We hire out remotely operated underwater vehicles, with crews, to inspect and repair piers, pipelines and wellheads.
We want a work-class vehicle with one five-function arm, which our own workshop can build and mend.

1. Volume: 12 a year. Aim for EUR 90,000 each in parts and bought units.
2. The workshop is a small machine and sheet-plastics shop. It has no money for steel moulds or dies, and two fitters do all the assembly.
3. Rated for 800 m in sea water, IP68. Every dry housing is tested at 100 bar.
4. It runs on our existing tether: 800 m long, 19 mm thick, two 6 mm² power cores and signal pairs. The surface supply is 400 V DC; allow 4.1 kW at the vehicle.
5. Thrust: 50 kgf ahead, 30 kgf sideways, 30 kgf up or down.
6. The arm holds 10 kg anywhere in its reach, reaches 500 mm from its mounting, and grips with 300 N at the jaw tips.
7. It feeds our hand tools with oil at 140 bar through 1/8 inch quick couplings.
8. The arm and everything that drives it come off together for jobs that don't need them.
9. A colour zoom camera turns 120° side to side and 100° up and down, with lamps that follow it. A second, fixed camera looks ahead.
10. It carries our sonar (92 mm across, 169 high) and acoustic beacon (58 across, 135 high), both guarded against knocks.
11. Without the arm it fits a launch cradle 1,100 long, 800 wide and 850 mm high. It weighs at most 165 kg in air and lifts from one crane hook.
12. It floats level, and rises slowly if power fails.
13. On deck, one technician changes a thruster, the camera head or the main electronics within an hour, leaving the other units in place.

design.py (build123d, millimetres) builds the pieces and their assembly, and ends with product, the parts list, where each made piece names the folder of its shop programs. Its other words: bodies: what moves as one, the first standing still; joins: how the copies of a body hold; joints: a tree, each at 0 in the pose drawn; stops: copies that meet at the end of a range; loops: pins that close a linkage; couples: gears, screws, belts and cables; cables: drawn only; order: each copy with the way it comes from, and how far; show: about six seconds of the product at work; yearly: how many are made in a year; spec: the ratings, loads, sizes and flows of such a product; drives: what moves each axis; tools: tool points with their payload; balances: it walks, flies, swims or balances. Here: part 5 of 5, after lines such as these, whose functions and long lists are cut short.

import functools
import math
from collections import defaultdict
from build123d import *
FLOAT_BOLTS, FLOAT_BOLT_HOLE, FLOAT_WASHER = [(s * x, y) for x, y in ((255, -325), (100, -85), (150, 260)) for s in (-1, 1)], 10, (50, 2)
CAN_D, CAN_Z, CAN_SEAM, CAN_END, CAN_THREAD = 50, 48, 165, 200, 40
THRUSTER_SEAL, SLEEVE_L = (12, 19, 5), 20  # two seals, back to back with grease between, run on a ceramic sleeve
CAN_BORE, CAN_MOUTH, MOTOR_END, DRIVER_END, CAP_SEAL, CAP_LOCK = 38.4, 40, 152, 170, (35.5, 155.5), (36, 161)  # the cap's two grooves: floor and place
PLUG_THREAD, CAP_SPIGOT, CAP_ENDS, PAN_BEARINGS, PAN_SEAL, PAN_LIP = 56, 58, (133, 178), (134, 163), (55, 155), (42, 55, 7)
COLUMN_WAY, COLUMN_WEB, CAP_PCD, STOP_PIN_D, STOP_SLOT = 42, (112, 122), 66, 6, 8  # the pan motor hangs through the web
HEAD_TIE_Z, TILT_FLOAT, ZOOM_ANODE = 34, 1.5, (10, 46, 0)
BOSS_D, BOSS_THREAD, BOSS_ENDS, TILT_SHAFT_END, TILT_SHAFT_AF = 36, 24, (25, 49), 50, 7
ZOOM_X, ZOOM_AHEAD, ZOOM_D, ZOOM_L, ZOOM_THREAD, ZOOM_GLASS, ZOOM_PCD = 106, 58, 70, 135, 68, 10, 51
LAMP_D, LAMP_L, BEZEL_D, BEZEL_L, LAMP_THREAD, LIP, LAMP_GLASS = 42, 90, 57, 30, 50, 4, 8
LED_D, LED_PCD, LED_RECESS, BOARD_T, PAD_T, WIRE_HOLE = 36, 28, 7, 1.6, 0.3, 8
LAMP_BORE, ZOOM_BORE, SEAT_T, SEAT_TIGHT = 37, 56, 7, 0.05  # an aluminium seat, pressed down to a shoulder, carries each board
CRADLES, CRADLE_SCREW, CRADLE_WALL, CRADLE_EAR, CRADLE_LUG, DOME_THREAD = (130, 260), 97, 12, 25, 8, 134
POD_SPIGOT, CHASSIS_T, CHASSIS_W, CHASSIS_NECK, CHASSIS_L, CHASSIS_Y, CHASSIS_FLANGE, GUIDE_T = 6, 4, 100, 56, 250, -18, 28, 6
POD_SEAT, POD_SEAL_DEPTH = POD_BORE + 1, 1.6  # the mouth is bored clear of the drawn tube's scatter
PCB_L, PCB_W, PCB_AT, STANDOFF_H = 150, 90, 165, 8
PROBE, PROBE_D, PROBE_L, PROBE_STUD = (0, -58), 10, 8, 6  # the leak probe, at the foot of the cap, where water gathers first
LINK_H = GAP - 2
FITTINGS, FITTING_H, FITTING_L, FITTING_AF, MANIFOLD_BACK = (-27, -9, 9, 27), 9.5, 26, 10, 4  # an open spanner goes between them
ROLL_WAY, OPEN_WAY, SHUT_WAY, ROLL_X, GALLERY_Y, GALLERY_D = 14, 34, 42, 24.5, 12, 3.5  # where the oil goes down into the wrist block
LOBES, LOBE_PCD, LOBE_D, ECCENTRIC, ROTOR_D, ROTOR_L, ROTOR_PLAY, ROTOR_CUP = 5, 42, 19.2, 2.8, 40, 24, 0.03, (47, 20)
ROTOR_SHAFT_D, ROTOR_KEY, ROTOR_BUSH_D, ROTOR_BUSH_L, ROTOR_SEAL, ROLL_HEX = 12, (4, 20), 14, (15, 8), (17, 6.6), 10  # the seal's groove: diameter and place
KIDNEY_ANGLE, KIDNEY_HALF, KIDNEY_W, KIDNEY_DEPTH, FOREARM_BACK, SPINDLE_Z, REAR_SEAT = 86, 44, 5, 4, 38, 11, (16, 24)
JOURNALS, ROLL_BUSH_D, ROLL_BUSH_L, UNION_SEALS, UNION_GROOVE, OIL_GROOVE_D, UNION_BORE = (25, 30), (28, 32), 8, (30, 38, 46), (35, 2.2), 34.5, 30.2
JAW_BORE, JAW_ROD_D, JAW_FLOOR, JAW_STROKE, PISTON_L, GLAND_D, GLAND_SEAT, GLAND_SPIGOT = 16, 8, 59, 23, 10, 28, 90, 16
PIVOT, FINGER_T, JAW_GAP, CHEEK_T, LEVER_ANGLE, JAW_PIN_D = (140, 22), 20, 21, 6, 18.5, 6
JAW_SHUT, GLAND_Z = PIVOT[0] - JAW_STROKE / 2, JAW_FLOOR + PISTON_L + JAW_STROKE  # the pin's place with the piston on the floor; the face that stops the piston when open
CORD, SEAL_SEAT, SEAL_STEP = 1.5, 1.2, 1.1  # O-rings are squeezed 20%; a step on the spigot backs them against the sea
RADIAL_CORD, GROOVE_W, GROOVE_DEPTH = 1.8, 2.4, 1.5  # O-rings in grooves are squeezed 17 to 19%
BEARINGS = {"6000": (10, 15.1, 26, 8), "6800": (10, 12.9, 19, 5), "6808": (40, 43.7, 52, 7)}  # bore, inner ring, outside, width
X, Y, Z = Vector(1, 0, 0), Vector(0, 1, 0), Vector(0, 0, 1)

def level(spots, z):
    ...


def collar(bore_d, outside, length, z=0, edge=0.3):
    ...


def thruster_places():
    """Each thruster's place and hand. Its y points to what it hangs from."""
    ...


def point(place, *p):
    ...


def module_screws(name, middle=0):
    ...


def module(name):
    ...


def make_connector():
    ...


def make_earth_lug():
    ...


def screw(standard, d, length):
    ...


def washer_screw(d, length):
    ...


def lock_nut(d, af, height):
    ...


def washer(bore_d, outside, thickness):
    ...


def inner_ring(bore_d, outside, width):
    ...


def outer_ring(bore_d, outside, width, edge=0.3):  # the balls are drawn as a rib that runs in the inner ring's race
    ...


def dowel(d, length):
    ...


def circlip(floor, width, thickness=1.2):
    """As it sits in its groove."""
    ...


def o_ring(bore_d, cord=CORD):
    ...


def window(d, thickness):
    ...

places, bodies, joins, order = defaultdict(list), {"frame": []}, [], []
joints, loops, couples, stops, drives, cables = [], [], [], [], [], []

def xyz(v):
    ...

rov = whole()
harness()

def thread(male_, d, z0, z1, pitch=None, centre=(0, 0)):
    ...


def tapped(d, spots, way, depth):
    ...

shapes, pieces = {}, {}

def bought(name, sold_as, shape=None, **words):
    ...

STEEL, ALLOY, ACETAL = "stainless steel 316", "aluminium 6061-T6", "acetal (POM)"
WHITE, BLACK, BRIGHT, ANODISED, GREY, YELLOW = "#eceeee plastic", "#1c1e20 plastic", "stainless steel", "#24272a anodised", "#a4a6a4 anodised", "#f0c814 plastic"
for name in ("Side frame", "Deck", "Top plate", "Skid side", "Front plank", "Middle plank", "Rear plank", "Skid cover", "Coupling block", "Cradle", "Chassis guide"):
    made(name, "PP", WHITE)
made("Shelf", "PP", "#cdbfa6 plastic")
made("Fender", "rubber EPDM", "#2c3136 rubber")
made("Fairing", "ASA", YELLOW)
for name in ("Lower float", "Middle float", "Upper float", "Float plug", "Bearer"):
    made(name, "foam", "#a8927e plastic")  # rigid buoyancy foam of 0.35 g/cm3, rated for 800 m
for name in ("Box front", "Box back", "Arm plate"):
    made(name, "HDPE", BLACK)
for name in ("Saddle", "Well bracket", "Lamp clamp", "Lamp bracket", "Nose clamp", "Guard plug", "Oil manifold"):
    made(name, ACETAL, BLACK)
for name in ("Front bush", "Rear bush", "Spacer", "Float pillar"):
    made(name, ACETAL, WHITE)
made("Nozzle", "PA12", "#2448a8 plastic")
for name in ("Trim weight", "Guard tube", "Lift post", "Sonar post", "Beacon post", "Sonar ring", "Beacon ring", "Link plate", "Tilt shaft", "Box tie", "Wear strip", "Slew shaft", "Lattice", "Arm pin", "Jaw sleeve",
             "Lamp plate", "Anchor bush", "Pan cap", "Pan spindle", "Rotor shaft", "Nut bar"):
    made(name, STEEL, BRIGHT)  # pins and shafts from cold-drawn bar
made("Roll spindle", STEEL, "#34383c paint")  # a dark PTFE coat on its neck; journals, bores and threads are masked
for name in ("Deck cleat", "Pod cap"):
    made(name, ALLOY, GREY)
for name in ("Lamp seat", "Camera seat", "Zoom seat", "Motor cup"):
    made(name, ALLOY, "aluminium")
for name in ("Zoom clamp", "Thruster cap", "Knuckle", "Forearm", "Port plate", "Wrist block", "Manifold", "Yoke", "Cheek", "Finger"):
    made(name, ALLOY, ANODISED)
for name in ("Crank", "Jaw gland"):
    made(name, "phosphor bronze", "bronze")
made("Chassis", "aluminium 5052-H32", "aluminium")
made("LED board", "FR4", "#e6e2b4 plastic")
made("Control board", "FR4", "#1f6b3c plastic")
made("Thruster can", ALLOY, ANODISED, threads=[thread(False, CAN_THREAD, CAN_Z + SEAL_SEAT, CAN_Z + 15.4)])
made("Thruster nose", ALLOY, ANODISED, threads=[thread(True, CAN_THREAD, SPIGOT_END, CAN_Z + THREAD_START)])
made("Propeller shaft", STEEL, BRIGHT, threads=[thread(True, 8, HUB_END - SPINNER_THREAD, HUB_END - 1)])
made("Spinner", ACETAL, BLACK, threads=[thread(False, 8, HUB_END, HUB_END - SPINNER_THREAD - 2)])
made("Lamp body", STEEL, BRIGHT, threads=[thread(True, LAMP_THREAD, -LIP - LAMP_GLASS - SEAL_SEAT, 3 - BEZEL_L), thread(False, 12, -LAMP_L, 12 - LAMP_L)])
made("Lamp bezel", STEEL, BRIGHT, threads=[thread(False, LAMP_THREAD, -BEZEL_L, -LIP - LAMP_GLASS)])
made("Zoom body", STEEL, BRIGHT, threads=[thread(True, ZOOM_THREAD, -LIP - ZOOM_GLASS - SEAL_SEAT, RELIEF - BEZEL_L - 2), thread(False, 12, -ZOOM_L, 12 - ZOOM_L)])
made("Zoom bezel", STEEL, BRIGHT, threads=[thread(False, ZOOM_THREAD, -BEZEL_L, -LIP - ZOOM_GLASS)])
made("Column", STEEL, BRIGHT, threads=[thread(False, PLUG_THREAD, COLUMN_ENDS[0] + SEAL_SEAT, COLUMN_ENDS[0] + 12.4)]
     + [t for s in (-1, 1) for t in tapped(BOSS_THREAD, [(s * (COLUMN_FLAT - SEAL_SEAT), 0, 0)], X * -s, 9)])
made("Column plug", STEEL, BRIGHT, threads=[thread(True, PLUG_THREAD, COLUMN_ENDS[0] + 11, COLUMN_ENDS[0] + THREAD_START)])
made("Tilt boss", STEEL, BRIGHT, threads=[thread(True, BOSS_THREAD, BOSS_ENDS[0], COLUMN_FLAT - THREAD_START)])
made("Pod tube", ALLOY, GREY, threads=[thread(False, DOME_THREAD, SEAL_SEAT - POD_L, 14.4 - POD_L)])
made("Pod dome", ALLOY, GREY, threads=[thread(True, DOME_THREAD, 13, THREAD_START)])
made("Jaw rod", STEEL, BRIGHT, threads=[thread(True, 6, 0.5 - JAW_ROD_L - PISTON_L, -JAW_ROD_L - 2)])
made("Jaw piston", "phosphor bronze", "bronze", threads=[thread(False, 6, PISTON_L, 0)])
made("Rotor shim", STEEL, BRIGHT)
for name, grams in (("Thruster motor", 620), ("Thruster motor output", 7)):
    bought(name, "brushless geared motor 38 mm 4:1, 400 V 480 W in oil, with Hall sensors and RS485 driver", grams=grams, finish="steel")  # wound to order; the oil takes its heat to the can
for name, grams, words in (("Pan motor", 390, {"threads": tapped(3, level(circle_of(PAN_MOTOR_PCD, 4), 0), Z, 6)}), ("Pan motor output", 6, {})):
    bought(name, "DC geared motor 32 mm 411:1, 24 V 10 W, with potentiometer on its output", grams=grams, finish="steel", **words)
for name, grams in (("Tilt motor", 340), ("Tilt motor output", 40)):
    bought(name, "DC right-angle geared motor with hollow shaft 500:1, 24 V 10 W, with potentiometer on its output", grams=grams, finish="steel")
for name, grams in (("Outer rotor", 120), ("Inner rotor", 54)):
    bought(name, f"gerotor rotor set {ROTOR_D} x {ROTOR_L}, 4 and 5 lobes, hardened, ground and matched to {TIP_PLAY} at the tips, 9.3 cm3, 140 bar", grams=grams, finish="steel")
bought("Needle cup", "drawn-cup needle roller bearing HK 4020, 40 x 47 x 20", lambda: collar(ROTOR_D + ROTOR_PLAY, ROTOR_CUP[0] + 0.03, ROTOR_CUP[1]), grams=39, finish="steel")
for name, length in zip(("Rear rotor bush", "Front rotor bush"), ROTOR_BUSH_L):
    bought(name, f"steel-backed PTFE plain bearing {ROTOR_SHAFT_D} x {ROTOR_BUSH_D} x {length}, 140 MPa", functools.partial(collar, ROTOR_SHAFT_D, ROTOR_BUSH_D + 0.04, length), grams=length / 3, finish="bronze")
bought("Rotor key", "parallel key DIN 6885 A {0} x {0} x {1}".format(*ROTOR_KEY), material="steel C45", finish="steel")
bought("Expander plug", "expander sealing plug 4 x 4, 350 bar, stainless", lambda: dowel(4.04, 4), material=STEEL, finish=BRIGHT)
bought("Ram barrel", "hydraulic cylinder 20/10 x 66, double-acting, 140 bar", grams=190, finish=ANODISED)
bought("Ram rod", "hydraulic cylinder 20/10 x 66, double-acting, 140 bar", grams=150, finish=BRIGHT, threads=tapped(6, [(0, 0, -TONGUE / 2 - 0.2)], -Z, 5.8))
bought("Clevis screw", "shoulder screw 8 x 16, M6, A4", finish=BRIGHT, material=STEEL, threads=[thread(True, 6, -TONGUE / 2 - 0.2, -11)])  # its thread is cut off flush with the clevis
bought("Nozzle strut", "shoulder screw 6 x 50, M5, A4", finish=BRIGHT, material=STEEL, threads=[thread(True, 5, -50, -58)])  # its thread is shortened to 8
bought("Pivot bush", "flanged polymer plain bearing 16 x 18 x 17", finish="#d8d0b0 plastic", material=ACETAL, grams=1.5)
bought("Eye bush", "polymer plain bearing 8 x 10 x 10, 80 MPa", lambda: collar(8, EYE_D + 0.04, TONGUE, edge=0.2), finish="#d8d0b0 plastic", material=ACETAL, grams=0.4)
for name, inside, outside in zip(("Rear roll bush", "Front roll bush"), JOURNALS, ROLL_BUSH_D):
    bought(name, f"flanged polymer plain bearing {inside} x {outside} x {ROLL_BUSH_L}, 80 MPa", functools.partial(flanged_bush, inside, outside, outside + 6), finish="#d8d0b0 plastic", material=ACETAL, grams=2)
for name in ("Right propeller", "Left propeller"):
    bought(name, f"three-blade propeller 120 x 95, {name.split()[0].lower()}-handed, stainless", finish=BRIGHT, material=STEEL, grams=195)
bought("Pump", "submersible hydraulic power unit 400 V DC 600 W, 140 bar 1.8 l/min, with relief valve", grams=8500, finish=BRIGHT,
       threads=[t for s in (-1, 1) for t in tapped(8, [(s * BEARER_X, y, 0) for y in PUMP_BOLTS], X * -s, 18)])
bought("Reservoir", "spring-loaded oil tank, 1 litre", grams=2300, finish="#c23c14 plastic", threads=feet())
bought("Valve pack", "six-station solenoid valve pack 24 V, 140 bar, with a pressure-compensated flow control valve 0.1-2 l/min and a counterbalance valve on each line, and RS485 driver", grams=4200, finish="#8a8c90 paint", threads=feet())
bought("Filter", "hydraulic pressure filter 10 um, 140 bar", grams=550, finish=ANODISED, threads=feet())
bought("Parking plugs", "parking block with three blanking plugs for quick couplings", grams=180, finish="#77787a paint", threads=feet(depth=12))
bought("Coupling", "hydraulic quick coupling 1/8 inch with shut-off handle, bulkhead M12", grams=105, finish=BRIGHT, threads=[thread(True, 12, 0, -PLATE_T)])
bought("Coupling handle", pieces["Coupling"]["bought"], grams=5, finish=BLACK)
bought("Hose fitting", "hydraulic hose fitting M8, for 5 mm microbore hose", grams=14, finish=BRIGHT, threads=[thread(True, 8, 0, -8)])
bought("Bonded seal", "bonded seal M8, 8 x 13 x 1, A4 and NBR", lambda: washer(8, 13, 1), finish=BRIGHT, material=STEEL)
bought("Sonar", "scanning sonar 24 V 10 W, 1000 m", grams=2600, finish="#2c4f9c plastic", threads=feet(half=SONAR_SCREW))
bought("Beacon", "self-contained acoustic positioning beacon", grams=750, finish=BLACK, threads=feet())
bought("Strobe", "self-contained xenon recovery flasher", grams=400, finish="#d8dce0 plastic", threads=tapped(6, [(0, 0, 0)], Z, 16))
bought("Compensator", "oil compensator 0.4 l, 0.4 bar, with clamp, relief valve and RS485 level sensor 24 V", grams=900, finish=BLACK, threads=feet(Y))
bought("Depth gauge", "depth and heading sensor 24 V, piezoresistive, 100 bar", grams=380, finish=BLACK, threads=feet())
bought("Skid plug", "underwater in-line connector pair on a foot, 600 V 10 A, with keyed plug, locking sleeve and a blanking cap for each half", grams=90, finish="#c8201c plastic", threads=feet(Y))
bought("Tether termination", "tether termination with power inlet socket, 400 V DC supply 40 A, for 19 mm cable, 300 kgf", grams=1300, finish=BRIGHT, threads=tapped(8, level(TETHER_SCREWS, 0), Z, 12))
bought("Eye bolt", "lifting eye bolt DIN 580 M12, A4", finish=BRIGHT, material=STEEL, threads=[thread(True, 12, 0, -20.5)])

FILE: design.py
for name, sold_as, grams, finish in (("Converter", "isolated DC-DC converter 400 V to 24 V 300 W, baseplate-cooled", 260, "aluminium"), ("Pump relay", "two-pole DC relay 450 V 10 A, coil 24 V 2 W", 110, BLACK),
                                     ("Video driver", "two-channel video line driver for twisted pair, 24 V 2 W", 40, "aluminium"), ("Fuse block", "DC distribution block 400 V 40 A with eight fuses and earth bar", 240, BLACK)):
    bought(name, sold_as, functools.partial(module, name), grams=grams, finish=finish, threads=tapped(3, level(module_screws(name), 0), Z, 8))
bought("Zoom camera", "colour camera block, 10x zoom 2.5-25 mm, RS485 zoom and focus, 12-24 V 4 W", grams=170, finish="#30343a plastic")
bought("Navigation camera", "monochrome board camera, 3.6 mm lens, 12-24 V 1 W", grams=25, finish="#30343a plastic")
for name in ("Connector", "Elbow connector"):
    bought(name, f"underwater bulkhead {name.lower()} M12 with face seal, keyed plug and locking sleeve", grams=55, finish="#c8201c plastic", threads=[thread(True, 12, 0, -10)])
bought("Drive connector", "underwater bulkhead connector M12, 600 V 10 A, with face seal, second keying and locking sleeve", make_connector, grams=55, finish="#c8201c plastic", threads=[thread(True, 12, 0, -10)])
bought("Tether connector", "underwater bulkhead connector M20, 600 V 40 A and eight signal contacts, with face seal, keyed plug and locking sleeve", grams=190, finish="#c8201c plastic", threads=[thread(True, 20, 0, -16)])
bought("Earth lug", "crimp ring terminal M4, 4 mm2", finish="tin", material="copper")
bought("Lock washer", "serrated lock washer DIN 6798 M4, A4", lambda: washer(4.3, 8, 0.5), material=STEEL, finish=BRIGHT)
bought("Vent plug", "vacuum test plug M8 with face seal, A4", finish=BRIGHT, material=STEEL, threads=[thread(True, 8, 0, -10)])
bought("Leak probe", f"water leak sensor {PROBE_D} x {PROBE_L} with M4 stud, two gold contacts in an insulating body, 5 V", grams=2, finish=BLACK, threads=[thread(True, 4, 0, -PROBE_STUD)])
bought("Anode", "zinc pencil anode 20 x 30 with M6 stud", finish="zinc", material="zinc", threads=[thread(True, 6, 0, -9)])
bought("Button anode", "zinc button anode 16 x 10 with M4 stud", finish="zinc", material="zinc", threads=[thread(True, 4, 0, -5.5)])
bought("Wire bush", f"nylon push-in sleeve for an {WIRE_HOLE} mm hole, bore 6.5, {SEAT_T} long", lambda: collar(6.5, WIRE_HOLE + 0.2, SEAT_T, -SEAT_T), finish="white plastic", material="PA6", grams=0.2)
bought("Thermal pad", "thermal pad 0.3 mm, 6 W/mK, die-cut", finish="grey rubber", material="silicone", grams=0.5)
bought("Penetrator", "potted cable penetrator M10 with O-ring groove, for a moulded lead of 7 to 9 mm, 600 V", grams=15, finish=BLACK, threads=[thread(True, 10, 0, -7.5)])
bought("Oil nipple", "hose fitting M5 with captive seal and union nut, for 6 x 4 mm hose, stainless", grams=6, finish=BRIGHT, threads=[thread(True, 5, 0, -5)])
bought("Oil coupling", "miniature quick coupling M5, self-sealing in both halves, with union nut for 6 x 4 mm hose, stainless", grams=14, finish=BRIGHT, threads=[thread(True, 5, 0, -6)])
bought("Fill coupling", "miniature quick coupling socket M5, self-sealing, stainless", grams=9, finish=BRIGHT, threads=[thread(True, 5, 0, -6)])
bought("Tie mount", "screw-in cable tie mount with M5 stud, nylon", grams=1.2, finish=WHITE, material="PA6", threads=[thread(True, 5, 0, -6)])
bought("Bond lug", "crimp ring terminal M4, 1.5 mm2", make_earth_lug, finish="tin", material="copper")
bought("Seal sleeve", f"ceramic shaft sleeve 10 x {THRUSTER_SEAL[0]} x {SLEEVE_L}, zirconia, plunge-ground", lambda: collar(10, THRUSTER_SEAL[0], SLEEVE_L), grams=4, finish="#e8e4d8 plastic")
bought("Guard sleeve", "adhesive-lined heat-shrink sleeve, 25 mm", finish="#2c3136 rubber", material="rubber", grams=80, flexible=True)
for name, d, thickness, grams in (("Lamp", LAMP_THREAD - 2, LAMP_GLASS, 58), ("Zoom", ZOOM_THREAD - 2, ZOOM_GLASS, 136)):
    bought(f"{name} window", f"sapphire window {d} x {thickness}", functools.partial(window, d, thickness), finish="clear", material="glass", grams=grams)
for name, size in (("Shaft seal", (10, 19, 7)), ("Thruster seal", THRUSTER_SEAL), ("Pan seal", PAN_LIP)):
    bought(name, "rotary shaft seal {} x {} x {}, NBR".format(*size), functools.partial(collar, *size), finish="black rubber", material="rubber NBR", grams=5)
bought("Rotor seal", "rotary seal 12 x 17 x 2.2, PTFE on an NBR ring, 200 bar", lambda: collar(ROTOR_SHAFT_D - 0.5, ROTOR_SEAL[0], 2, -1), finish="black rubber", material="rubber NBR", grams=0.5)
bought("Union seal", "rotary union seal 30 x 35 x 2.2, PTFE on an NBR ring, 200 bar", lambda: collar(JOURNALS[1] - 0.6, UNION_GROOVE[0], 2, -1), finish="black rubber", material="rubber NBR", grams=1)
bought("Pan circlip", "snap ring SW 40, without lugs, stainless", material="stainless spring steel 301", finish=BRIGHT, flexible=True)
bought("Roll circlip", "circlip DIN 471 25 x 1.2, stainless", lambda: circlip(23.9, 3), material="stainless spring steel 301", finish=BRIGHT, flexible=True)
bought("Shim", "shim ring DIN 988 25 x 35 x 0.5, A4", lambda: washer(25, 35, 0.5), material=STEEL, finish=BRIGHT)
for name, size, cord in (("Can", CAN_THREAD + 1, CORD), ("Zoom", ZOOM_THREAD - 9, CORD), ("Boss", BOSS_THREAD + 1, CORD), ("Plug", PLUG_THREAD + 1, CORD), ("Pod", POD_SEAT + 1, 2), ("Dome", DOME_THREAD + 1, CORD),
                         ("Port", 4, CORD), ("Lead", 11, CORD), ("Cap", CAP_SEAL[0], RADIAL_CORD), ("Column", PAN_SEAL[0], RADIAL_CORD), ("Gland", GLAND_D - 3, RADIAL_CORD), ("Piston", JAW_BORE - 3, RADIAL_CORD),
                         ("Rod", JAW_ROD_D, RADIAL_CORD), ("Rotor", ROTOR_CUP[0] + 1, CORD)):
    bought(f"{name} O-ring", f"ORING {size}x{cord}", functools.partial(o_ring, size, cord))
for size, (inside, ring, outside, width) in BEARINGS.items():
    sold_as, words = (f"thin-section ball bearing {size}, {inside} x {outside} x {width}", {"material": "bearing steel 100Cr6", "finish": "steel"}) if size == "6808" else (f"BEARING {size}", {})
    bought(f"Bearing {size} inner", sold_as, functools.partial(inner_ring, inside, ring, width), **words)
    bought(f"Bearing {size} outer", sold_as, functools.partial(outer_ring, ring + 0.1, outside, width), **words)
bought("Tilt spacer", f"bearing shim ring 15.4 x 18.8 x {TILT_FLOAT}", lambda: washer(15.4, 18.8, TILT_FLOAT), material=STEEL, finish=BRIGHT)
bought("Tilt spring", f"bearing preload wave spring for a 19 mm bore, 3 free, 50 N at {TILT_FLOAT}", material="stainless spring steel 301", finish=BRIGHT, flexible=True)
for name, size in (("Drive pin", (3, 20)), ("Jaw pin", (JAW_PIN_D, 20)), ("Stop pin", (STOP_PIN_D, 16)), ("Yoke dowel", (4, 12)), ("Port dowel", (4, 14))):  # m6, tight in their reamed holes
    bought(name, "ISO2338 {}x{}".format(*size), functools.partial(dowel, *size), material=STEEL, finish=BRIGHT)
for name, size in (("Crank pin", (8, 36)), ("Knuckle pin", (8, 50))):
    bought(name, "grooved pin ISO 8740 {} x {}, A4".format(*size), functools.partial(dowel, size[0] + 0.05, size[1]), material=STEEL, finish=BRIGHT)
for d, af, height in ((6, 10, 7.4), (8, 13, 9.2)):
    bought(f"Lock nut M{d}", f"ISO7040 M{d}", functools.partial(lock_nut, d, af, height), material=STEEL, finish=BRIGHT)
bought("Washer M5", "ISO7089 M5", lambda: washer(5.3, 10, 1), material=STEEL, finish=BRIGHT)
bought("Plain washer M6", "ISO7089 M6", lambda: washer(6.4, 12, 1.6), material=STEEL, finish=BRIGHT)
bought("Plain washer M8", "ISO7089 M8", lambda: washer(8.4, 16, 1.6), material=STEEL, finish=BRIGHT)
bought("Sealing screw M5x8", "button head sealing screw M5x8 with captive O-ring, A4", lambda: screw("ISO7380", 5, 8), material=STEEL, finish=BRIGHT, threads=[thread(True, 5, 0, -8)])
for name, size in (("Wide washer M4", (4.3, 15, 1.5)), ("Wide washer M6", (6.4, 18, 1.6)), ("Washer M6", (6.6, 25, 2)), ("Wide washer M8", (8.4, 24, 2)), ("Float washer", (8.4, *FLOAT_WASHER)), ("Washer M12", (13, 37, 3))):
    bought(name, "wide washer {} x {} x {}, A4".format(*size), functools.partial(washer, *size), material=STEEL, finish=BRIGHT)
bought("Standoff", f"STANDOFF M3x{CHASSIS_T + STANDOFF_H}", lambda: washer(3, 4.2, CHASSIS_T + STANDOFF_H))
STANDARDS = {"Cap screw": "ISO4762", "Button screw": "ISO7380", "Countersunk screw": "ISO10642", "Set screw": "ISO4026", "Hexagon bolt": "ISO4017"}
for name in places:
    kind, _, size = name.rpartition(" M")
    if kind == "Washer screw":
        d, length = map(int, size.split("x"))
        bought(name, f"socket screw M{size} with captive wide washer, A4", functools.partial(washer_screw, d, length), material=STEEL, finish=BRIGHT, threads=[thread(True, d, 0, -length)])
    if kind in STANDARDS:  # all in A4 stainless
        d, length = map(float, size.split("x"))
        bought(name, f"{STANDARDS[kind]} M{size}", functools.partial(screw, STANDARDS[kind], d, length), material=STEEL, finish=BRIGHT)


@functools.cache
def shape(name):
    return shapes[name]()


if __name__ == "__main__":
    assembly = Compound(children=[
        *[place * shape("Side frame") for place in places["Side frame"]],  # Side frame
        *[place * shape("Deck") for place in places["Deck"]],  # Deck
        *[place * shape("Top plate") for place in places["Top plate"]],  # Top plate
        *[place * shape("Skid side") for place in places["Skid side"]],  # Skid side
        *[place * shape("Front plank") for place in places["Front plank"]],  # Front plank
        *[place * shape("Middle plank") for place in places["Middle plank"]],  # Middle plank
        *[place * shape("Rear plank") for place in places["Rear plank"]],  # Rear plank
        *[place * shape("Skid cover") for place in places["Skid cover"]],  # Skid cover
        *[place * shape("Coupling block") for place in places["Coupling block"]],  # Coupling block
        *[place * shape("Cradle") for place in places["Cradle"]],  # Cradle
        *[place * shape("Chassis guide") for place in places["Chassis guide"]],  # Chassis guide
        *[place * shape("Shelf") for place in places["Shelf"]],  # Shelf
        *[place * shape("Fender") for place in places["Fender"]],  # Fender
        *[place * shape("Fairing") for place in places["Fairing"]],  # Fairing
        *[place * shape("Lower float") for place in places["Lower float"]],  # Lower float
        *[place * shape("Middle float") for place in places["Middle float"]],  # Middle float
        *[place * shape("Upper float") for place in places["Upper float"]],  # Upper float
        *[place * shape("Float plug") for place in places["Float plug"]],  # Float plug
        *[place * shape("Bearer") for place in places["Bearer"]],  # Bearer
        *[place * shape("Box front") for place in places["Box front"]],  # Box front
        *[place * shape("Box back") for place in places["Box back"]],  # Box back
        *[place * shape("Arm plate") for place in places["Arm plate"]],  # Arm plate
        *[place * shape("Saddle") for place in places["Saddle"]],  # Saddle
        *[place * shape("Well bracket") for place in places["Well bracket"]],  # Well bracket
        *[place * shape("Lamp clamp") for place in places["Lamp clamp"]],  # Lamp clamp
        *[place * shape("Lamp bracket") for place in places["Lamp bracket"]],  # Lamp bracket
        *[place * shape("Nose clamp") for place in places["Nose clamp"]],  # Nose clamp
        *[place * shape("Guard plug") for place in places["Guard plug"]],  # Guard plug
        *[place * shape("Oil manifold") for place in places["Oil manifold"]],  # Oil manifold
        *[place * shape("Front bush") for place in places["Front bush"]],  # Front bush
        *[place * shape("Rear bush") for place in places["Rear bush"]],  # Rear bush
        *[place * shape("Spacer") for place in places["Spacer"]],  # Spacer
        *[place * shape("Float pillar") for place in places["Float pillar"]],  # Float pillar
        *[place * shape("Nozzle") for place in places["Nozzle"]],  # Nozzle
        *[place * shape("Trim weight") for place in places["Trim weight"]],  # Trim weight
        *[place * shape("Guard tube") for place in places["Guard tube"]],  # Guard tube
        *[place * shape("Lift post") for place in places["Lift post"]],  # Lift post
        *[place * shape("Sonar post") for place in places["Sonar post"]],  # Sonar post
        *[place * shape("Beacon post") for place in places["Beacon post"]],  # Beacon post
        *[place * shape("Sonar ring") for place in places["Sonar ring"]],  # Sonar ring
        *[place * shape("Beacon ring") for place in places["Beacon ring"]],  # Beacon ring
        *[place * shape("Link plate") for place in places["Link plate"]],  # Link plate
        *[place * shape("Tilt shaft") for place in places["Tilt shaft"]],  # Tilt shaft
        *[place * shape("Box tie") for place in places["Box tie"]],  # Box tie
        *[place * shape("Wear strip") for place in places["Wear strip"]],  # Wear strip
        *[place * shape("Slew shaft") for place in places["Slew shaft"]],  # Slew shaft
        *[place * shape("Lattice") for place in places["Lattice"]],  # Lattice
        *[place * shape("Arm pin") for place in places["Arm pin"]],  # Arm pin
        *[place * shape("Jaw sleeve") for place in places["Jaw sleeve"]],  # Jaw sleeve
        *[place * shape("Lamp plate") for place in places["Lamp plate"]],  # Lamp plate
        *[place * shape("Anchor bush") for place in places["Anchor bush"]],  # Anchor bush
        *[place * shape("Pan cap") for place in places["Pan cap"]],  # Pan cap
        *[place * shape("Pan spindle") for place in places["Pan spindle"]],  # Pan spindle
        *[place * shape("Rotor shaft") for place in places["Rotor shaft"]],  # Rotor shaft
        *[place * shape("Nut bar") for place in places["Nut bar"]],  # Nut bar
        *[place * shape("Roll spindle") for place in places["Roll spindle"]],  # Roll spindle
        *[place * shape("Deck cleat") for place in places["Deck cleat"]],  # Deck cleat
        *[place * shape("Pod cap") for place in places["Pod cap"]],  # Pod cap
        *[place * shape("Lamp seat") for place in places["Lamp seat"]],  # Lamp seat
        *[place * shape("Camera seat") for place in places["Camera seat"]],  # Camera seat
        *[place * shape("Zoom seat") for place in places["Zoom seat"]],  # Zoom seat
        *[place * shape("Motor cup") for place in places["Motor cup"]],  # Motor cup
        *[place * shape("Zoom clamp") for place in places["Zoom clamp"]],  # Zoom clamp
        *[place * shape("Thruster cap") for place in places["Thruster cap"]],  # Thruster cap
        *[place * shape("Knuckle") for place in places["Knuckle"]],  # Knuckle
        *[place * shape("Forearm") for place in places["Forearm"]],  # Forearm
        *[place * shape("Port plate") for place in places["Port plate"]],  # Port plate
        *[place * shape("Rotor shim") for place in places["Rotor shim"]],  # Rotor shim
        *[place * shape("Wrist block") for place in places["Wrist block"]],  # Wrist block
        *[place * shape("Manifold") for place in places["Manifold"]],  # Manifold
        *[place * shape("Yoke") for place in places["Yoke"]],  # Yoke
        *[place * shape("Cheek") for place in places["Cheek"]],  # Cheek
        *[place * shape("Finger") for place in places["Finger"]],  # Finger
        *[place * shape("Crank") for place in places["Crank"]],  # Crank
        *[place * shape("Jaw gland") for place in places["Jaw gland"]],  # Jaw gland
        *[place * shape("Chassis") for place in places["Chassis"]],  # Chassis
        *[place * shape("LED board") for place in places["LED board"]],  # LED board
        *[place * shape("Control board") for place in places["Control board"]],  # Control board
        *[place * shape("Thruster can") for place in places["Thruster can"]],  # Thruster can
        *[place * shape("Thruster nose") for place in places["Thruster nose"]],  # Thruster nose
        *[place * shape("Propeller shaft") for place in places["Propeller shaft"]],  # Propeller shaft
        *[place * shape("Spinner") for place in places["Spinner"]],  # Spinner
        *[place * shape("Lamp body") for place in places["Lamp body"]],  # Lamp body
        *[place * shape("Lamp bezel") for place in places["Lamp bezel"]],  # Lamp bezel
        *[place * shape("Zoom body") for place in places["Zoom body"]],  # Zoom body
        *[place * shape("Zoom bezel") for place in places["Zoom bezel"]],  # Zoom bezel
        *[place * shape("Column") for place in places["Column"]],  # Column
        *[place * shape("Column plug") for place in places["Column plug"]],  # Column plug
        *[place * shape("Tilt boss") for place in places["Tilt boss"]],  # Tilt boss
        *[place * shape("Pod tube") for place in places["Pod tube"]],  # Pod tube
        *[place * shape("Pod dome") for place in places["Pod dome"]],  # Pod dome
        *[place * shape("Jaw rod") for place in places["Jaw rod"]],  # Jaw rod
        *[place * shape("Jaw piston") for place in places["Jaw piston"]],  # Jaw piston
        *[place * shape("Thruster motor") for place in places["Thruster motor"]],  # Thruster motor
        *[place * shape("Thruster motor output") for place in places["Thruster motor output"]],  # Thruster motor output
        *[place * shape("Pan motor") for place in places["Pan motor"]],  # Pan motor
        *[place * shape("Pan motor output") for place in places["Pan motor output"]],  # Pan motor output
        *[place * shape("Tilt motor") for place in places["Tilt motor"]],  # Tilt motor
        *[place * shape("Tilt motor output") for place in places["Tilt motor output"]],  # Tilt motor output
        *[place * shape("Outer rotor") for place in places["Outer rotor"]],  # Outer rotor
        *[place * shape("Inner rotor") for place in places["Inner rotor"]],  # Inner rotor
        *[place * shape("Needle cup") for place in places["Needle cup"]],  # Needle cup
        *[place * shape("Rear rotor bush") for place in places["Rear rotor bush"]],  # Rear rotor bush
        *[place * shape("Front rotor bush") for place in places["Front rotor bush"]],  # Front rotor bush
        *[place * shape("Rotor key") for place in places["Rotor key"]],  # Rotor key
        *[place * shape("Expander plug") for place in places["Expander plug"]],  # Expander plug
        *[place * shape("Ram barrel") for place in places["Ram barrel"]],  # Ram barrel
        *[place * shape("Ram rod") for place in places["Ram rod"]],  # Ram rod
        *[place * shape("Clevis screw") for place in places["Clevis screw"]],  # Clevis screw
        *[place * shape("Nozzle strut") for place in places["Nozzle strut"]],  # Nozzle strut
        *[place * shape("Pivot bush") for place in places["Pivot bush"]],  # Pivot bush
        *[place * shape("Eye bush") for place in places["Eye bush"]],  # Eye bush
        *[place * shape("Rear roll bush") for place in places["Rear roll bush"]],  # Rear roll bush
        *[place * shape("Front roll bush") for place in places["Front roll bush"]],  # Front roll bush
        *[place * shape("Right propeller") for place in places["Right propeller"]],  # Right propeller
        *[place * shape("Left propeller") for place in places["Left propeller"]],  # Left propeller
        *[place * shape("Pump") for place in places["Pump"]],  # Pump
        *[place * shape("Reservoir") for place in places["Reservoir"]],  # Reservoir
        *[place * shape("Valve pack") for place in places["Valve pack"]],  # Valve pack
        *[place * shape("Filter") for place in places["Filter"]],  # Filter
        *[place * shape("Parking plugs") for place in places["Parking plugs"]],  # Parking plugs
        *[place * shape("Coupling") for place in places["Coupling"]],  # Coupling
        *[place * shape("Coupling handle") for place in places["Coupling handle"]],  # Coupling handle
        *[place * shape("Hose fitting") for place in places["Hose fitting"]],  # Hose fitting
        *[place * shape("Bonded seal") for place in places["Bonded seal"]],  # Bonded seal
        *[place * shape("Sonar") for place in places["Sonar"]],  # Sonar
        *[place * shape("Beacon") for place in places["Beacon"]],  # Beacon
        *[place * shape("Strobe") for place in places["Strobe"]],  # Strobe
        *[place * shape("Compensator") for place in places["Compensator"]],  # Compensator
        *[place * shape("Depth gauge") for place in places["Depth gauge"]],  # Depth gauge
        *[place * shape("Skid plug") for place in places["Skid plug"]],  # Skid plug
        *[place * shape("Tether termination") for place in places["Tether termination"]],  # Tether termination
        *[place * shape("Eye bolt") for place in places["Eye bolt"]],  # Eye bolt
        *[place * shape("Converter") for place in places["Converter"]],  # Converter
        *[place * shape("Pump relay") for place in places["Pump relay"]],  # Pump relay
        *[place * shape("Video driver") for place in places["Video driver"]],  # Video driver
        *[place * shape("Fuse block") for place in places["Fuse block"]],  # Fuse block
        *[place * shape("Zoom camera") for place in places["Zoom camera"]],  # Zoom camera
        *[place * shape("Navigation camera") for place in places["Navigation camera"]],  # Navigation camera
        *[place * shape("Connector") for place in places["Connector"]],  # Connector
        *[place * shape("Elbow connector") for place in places["Elbow connector"]],  # Elbow connector
        *[place * shape("Drive connector") for place in places["Drive connector"]],  # Drive connector
        *[place * shape("Tether connector") for place in places["Tether connector"]],  # Tether connector
        *[place * shape("Earth lug") for place in places["Earth lug"]],  # Earth lug
        *[place * shape("Lock washer") for place in places["Lock washer"]],  # Lock washer
        *[place * shape("Vent plug") for place in places["Vent plug"]],  # Vent plug
        *[place * shape("Leak probe") for place in places["Leak probe"]],  # Leak probe
        *[place * shape("Anode") for place in places["Anode"]],  # Anode
        *[place * shape("Button anode") for place in places["Button anode"]],  # Button anode
        *[place * shape("Wire bush") for place in places["Wire bush"]],  # Wire bush
        *[place * shape("Thermal pad") for place in places["Thermal pad"]],  # Thermal pad
        *[place * shape("Penetrator") for place in places["Penetrator"]],  # Penetrator
        *[place * shape("Oil nipple") for place in places["Oil nipple"]],  # Oil nipple
        *[place * shape("Oil coupling") for place in places["Oil coupling"]],  # Oil coupling
        *[place * shape("Fill coupling") for place in places["Fill coupling"]],  # Fill coupling
        *[place * shape("Tie mount") for place in places["Tie mount"]],  # Tie mount
        *[place * shape("Bond lug") for place in places["Bond lug"]],  # Bond lug
        *[place * shape("Seal sleeve") for place in places["Seal sleeve"]],  # Seal sleeve
        *[place * shape("Guard sleeve") for place in places["Guard sleeve"]],  # Guard sleeve
        *[place * shape("Lamp window") for place in places["Lamp window"]],  # Lamp window
        *[place * shape("Zoom window") for place in places["Zoom window"]],  # Zoom window
        *[place * shape("Shaft seal") for place in places["Shaft seal"]],  # Shaft seal
        *[place * shape("Thruster seal") for place in places["Thruster seal"]],  # Thruster seal
        *[place * shape("Pan seal") for place in places["Pan seal"]],  # Pan seal
        *[place * shape("Rotor seal") for place in places["Rotor seal"]],  # Rotor seal
        *[place * shape("Union seal") for place in places["Union seal"]],  # Union seal
        *[place * shape("Pan circlip") for place in places["Pan circlip"]],  # Pan circlip
        *[place * shape("Roll circlip") for place in places["Roll circlip"]],  # Roll circlip
        *[place * shape("Shim") for place in places["Shim"]],  # Shim
        *[place * shape("Can O-ring") for place in places["Can O-ring"]],  # Can O-ring
        *[place * shape("Zoom O-ring") for place in places["Zoom O-ring"]],  # Zoom O-ring
        *[place * shape("Boss O-ring") for place in places["Boss O-ring"]],  # Boss O-ring
        *[place * shape("Plug O-ring") for place in places["Plug O-ring"]],  # Plug O-ring
        *[place * shape("Pod O-ring") for place in places["Pod O-ring"]],  # Pod O-ring
        *[place * shape("Dome O-ring") for place in places["Dome O-ring"]],  # Dome O-ring
        *[place * shape("Port O-ring") for place in places["Port O-ring"]],  # Port O-ring
        *[place * shape("Lead O-ring") for place in places["Lead O-ring"]],  # Lead O-ring
        *[place * shape("Cap O-ring") for place in places["Cap O-ring"]],  # Cap O-ring
        *[place * shape("Column O-ring") for place in places["Column O-ring"]],  # Column O-ring
        *[place * shape("Gland O-ring") for place in places["Gland O-ring"]],  # Gland O-ring
        *[place * shape("Piston O-ring") for place in places["Piston O-ring"]],  # Piston O-ring
        *[place * shape("Rod O-ring") for place in places["Rod O-ring"]],  # Rod O-ring
        *[place * shape("Rotor O-ring") for place in places["Rotor O-ring"]],  # Rotor O-ring
        *[place * shape("Bearing 6000 inner") for place in places["Bearing 6000 inner"]],  # Bearing 6000 inner
        *[place * shape("Bearing 6000 outer") for place in places["Bearing 6000 outer"]],  # Bearing 6000 outer
        *[place * shape("Bearing 6800 inner") for place in places["Bearing 6800 inner"]],  # Bearing 6800 inner
        *[place * shape("Bearing 6800 outer") for place in places["Bearing 6800 outer"]],  # Bearing 6800 outer
        *[place * shape("Bearing 6808 inner") for place in places["Bearing 6808 inner"]],  # Bearing 6808 inner
        *[place * shape("Bearing 6808 outer") for place in places["Bearing 6808 outer"]],  # Bearing 6808 outer
        *[place * shape("Tilt spacer") for place in places["Tilt spacer"]],  # Tilt spacer
        *[place * shape("Tilt spring") for place in places["Tilt spring"]],  # Tilt spring
        *[place * shape("Drive pin") for place in places["Drive pin"]],  # Drive pin
        *[place * shape("Jaw pin") for place in places["Jaw pin"]],  # Jaw pin
        *[place * shape("Stop pin") for place in places["Stop pin"]],  # Stop pin
        *[place * shape("Yoke dowel") for place in places["Yoke dowel"]],  # Yoke dowel
        *[place * shape("Port dowel") for place in places["Port dowel"]],  # Port dowel
        *[place * shape("Crank pin") for place in places["Crank pin"]],  # Crank pin
        *[place * shape("Knuckle pin") for place in places["Knuckle pin"]],  # Knuckle pin
        *[place * shape("Lock nut M6") for place in places["Lock nut M6"]],  # Lock nut M6
        *[place * shape("Lock nut M8") for place in places["Lock nut M8"]],  # Lock nut M8
        *[place * shape("Washer M5") for place in places["Washer M5"]],  # Washer M5
        *[place * shape("Plain washer M6") for place in places["Plain washer M6"]],  # Plain washer M6
        *[place * shape("Plain washer M8") for place in places["Plain washer M8"]],  # Plain washer M8
        *[place * shape("Sealing screw M5x8") for place in places["Sealing screw M5x8"]],  # Sealing screw M5x8
        *[place * shape("Wide washer M4") for place in places["Wide washer M4"]],  # Wide washer M4
        *[place * shape("Wide washer M6") for place in places["Wide washer M6"]],  # Wide washer M6
        *[place * shape("Washer M6") for place in places["Washer M6"]],  # Washer M6
        *[place * shape("Wide washer M8") for place in places["Wide washer M8"]],  # Wide washer M8
        *[place * shape("Float washer") for place in places["Float washer"]],  # Float washer
        *[place * shape("Washer M12") for place in places["Washer M12"]],  # Washer M12
        *[place * shape("Standoff") for place in places["Standoff"]],  # Standoff
        *[place * shape("Button screw M6x40") for place in places["Button screw M6x40"]],  # Button screw M6x40
        *[place * shape("Washer screw M8x75") for place in places["Washer screw M8x75"]],  # Washer screw M8x75
        *[place * shape("Countersunk screw M6x35") for place in places["Countersunk screw M6x35"]],  # Countersunk screw M6x35
        *[place * shape("Hexagon bolt M8x45") for place in places["Hexagon bolt M8x45"]],  # Hexagon bolt M8x45
        *[place * shape("Button screw M6x16") for place in places["Button screw M6x16"]],  # Button screw M6x16
        *[place * shape("Button screw M5x16") for place in places["Button screw M5x16"]],  # Button screw M5x16
        *[place * shape("Button screw M6x20") for place in places["Button screw M6x20"]],  # Button screw M6x20
        *[place * shape("Countersunk screw M4x25") for place in places["Countersunk screw M4x25"]],  # Countersunk screw M4x25
        *[place * shape("Cap screw M6x60") for place in places["Cap screw M6x60"]],  # Cap screw M6x60
        *[place * shape("Cap screw M4x20") for place in places["Cap screw M4x20"]],  # Cap screw M4x20
        *[place * shape("Button screw M5x12") for place in places["Button screw M5x12"]],  # Button screw M5x12
        *[place * shape("Hexagon bolt M8x140") for place in places["Hexagon bolt M8x140"]],  # Hexagon bolt M8x140
        *[place * shape("Countersunk screw M6x30") for place in places["Countersunk screw M6x30"]],  # Countersunk screw M6x30

        *[place * shape("Washer screw M6x150") for place in places["Washer screw M6x150"]],  # Washer screw M6x150
        *[place * shape("Cap screw M8x100") for place in places["Cap screw M8x100"]],  # Cap screw M8x100
        *[place * shape("Washer screw M6x55") for place in places["Washer screw M6x55"]],  # Washer screw M6x55
        *[place * shape("Washer screw M5x50") for place in places["Washer screw M5x50"]],  # Washer screw M5x50
        *[place * shape("Washer screw M6x50") for place in places["Washer screw M6x50"]],  # Washer screw M6x50
        *[place * shape("Washer screw M8x50") for place in places["Washer screw M8x50"]],  # Washer screw M8x50
        *[place * shape("Cap screw M12x65") for place in places["Cap screw M12x65"]],  # Cap screw M12x65
        *[place * shape("Button screw M4x8") for place in places["Button screw M4x8"]],  # Button screw M4x8
        *[place * shape("Cap screw M5x12") for place in places["Cap screw M5x12"]],  # Cap screw M5x12
        *[place * shape("Button screw M3x10") for place in places["Button screw M3x10"]],  # Button screw M3x10
        *[place * shape("Button screw M3x8") for place in places["Button screw M3x8"]],  # Button screw M3x8
        *[place * shape("Button screw M5x10") for place in places["Button screw M5x10"]],  # Button screw M5x10
        *[place * shape("Cap screw M4x30") for place in places["Cap screw M4x30"]],  # Cap screw M4x30
        *[place * shape("Cap screw M5x30") for place in places["Cap screw M5x30"]],  # Cap screw M5x30
        *[place * shape("Set screw M4x8") for place in places["Set screw M4x8"]],  # Set screw M4x8
        *[place * shape("Button screw M4x6") for place in places["Button screw M4x6"]],  # Button screw M4x6
        *[place * shape("Set screw M4x6") for place in places["Set screw M4x6"]],  # Set screw M4x6
        *[place * shape("Washer screw M6x35") for place in places["Washer screw M6x35"]],  # Washer screw M6x35
        *[place * shape("Countersunk screw M3x8") for place in places["Countersunk screw M3x8"]],  # Countersunk screw M3x8
        *[place * shape("Cap screw M3x8") for place in places["Cap screw M3x8"]],  # Cap screw M3x8
        *[place * shape("Cap screw M5x25") for place in places["Cap screw M5x25"]],  # Cap screw M5x25
        *[place * shape("Cap screw M2.5x6") for place in places["Cap screw M2.5x6"]],  # Cap screw M2.5x6
        *[place * shape("Set screw M6x10") for place in places["Set screw M6x10"]],  # Set screw M6x10
        *[place * shape("Button screw M4x10") for place in places["Button screw M4x10"]],  # Button screw M4x10
        *[place * shape("Button screw M4x25") for place in places["Button screw M4x25"]],  # Button screw M4x25
        *[place * shape("Cap screw M6x30") for place in places["Cap screw M6x30"]],  # Cap screw M6x30
        *[place * shape("Set screw M6x12") for place in places["Set screw M6x12"]],  # Set screw M6x12
        *[place * shape("Button screw M6x35") for place in places["Button screw M6x35"]],  # Button screw M6x35
        *[place * shape("Countersunk screw M6x40") for place in places["Countersunk screw M6x40"]],  # Countersunk screw M6x40
        *[place * shape("Hexagon bolt M6x60") for place in places["Hexagon bolt M6x60"]],  # Hexagon bolt M6x60
        *[place * shape("Button screw M8x40") for place in places["Button screw M8x40"]],  # Button screw M8x40
        *[place * shape("Button screw M5x30") for place in places["Button screw M5x30"]],  # Button screw M5x30
        *[place * shape("Cap screw M8x120") for place in places["Cap screw M8x120"]],  # Cap screw M8x120
        *[place * shape("Countersunk screw M5x12") for place in places["Countersunk screw M5x12"]],  # Countersunk screw M5x12
    ])


def pose(step, **values):
    return {"move": {**{f"{name} propeller": 720 * step * hand for name, (_, hand) in thruster_places().items()}, **values}, "seconds": 1.2}


product = {
    "name": "Remotely operated underwater vehicle with five-function arm",
    "yearly": 12,
    "pieces": pieces,
    "bodies": bodies,
    "joins": joins,
    "joints": sorted(joints, key=lambda j: ["frame", "pan", "slew", "slew barrel", "shoulder", "shoulder barrel", "elbow barrel", "elbow", "roll"].index(j["on"])),
    "loops": loops,
    "couples": couples,
    "stops": stops,
    "drives": drives,
    "tools": [{"on": "Yoke-1", "at": xyz(point(rov.skid.arm.hand, 0, 0, PIVOT[0] + 45)), "payload_kg": 10}],
    "balances": True,  # it swims: buoyancy above weight keeps it upright, and it rises slowly when dead
    "cables": cables,
    "order": order,
    "show": [
        pose(1, pan=-45, tilt=-30, slew=-20, shoulder=0, elbow=0, roll=0, grip=0),
        pose(2, pan=20, tilt=30, slew=-20, shoulder=-35, elbow=-45, roll=0, grip=18),
        pose(3, pan=0, tilt=20, slew=-20, shoulder=-35, elbow=-45, roll=90, grip=-3),
        pose(4, pan=40, tilt=0, slew=-60, shoulder=-5, elbow=20, roll=270, grip=-3),
        pose(5, pan=0, tilt=0, slew=-15, shoulder=10, elbow=40, roll=360, grip=10),
    ],
    "spec": {
        "grams": 135000, "volts": 400, "watts": 4100, "ip": 68,
        "flows": [{"of": "hydraulic oil", "bar": 140, "bore": 2, "in": xyz(point(rov.skid.arm.hand, x, LINK_H / 2 + FITTING_H, 6 - FITTING_L)), "out": xyz(point(rov.skid.arm.hand, *end))}
                  for x, end in zip(FITTINGS, ((0, GALLERY_Y, -KIDNEY_DEPTH / 2), (0, 6, GLAND_Z - 10), (0, 0, JAW_FLOOR + 2), (0, -GALLERY_Y, -KIDNEY_DEPTH / 2)))],
    },
}
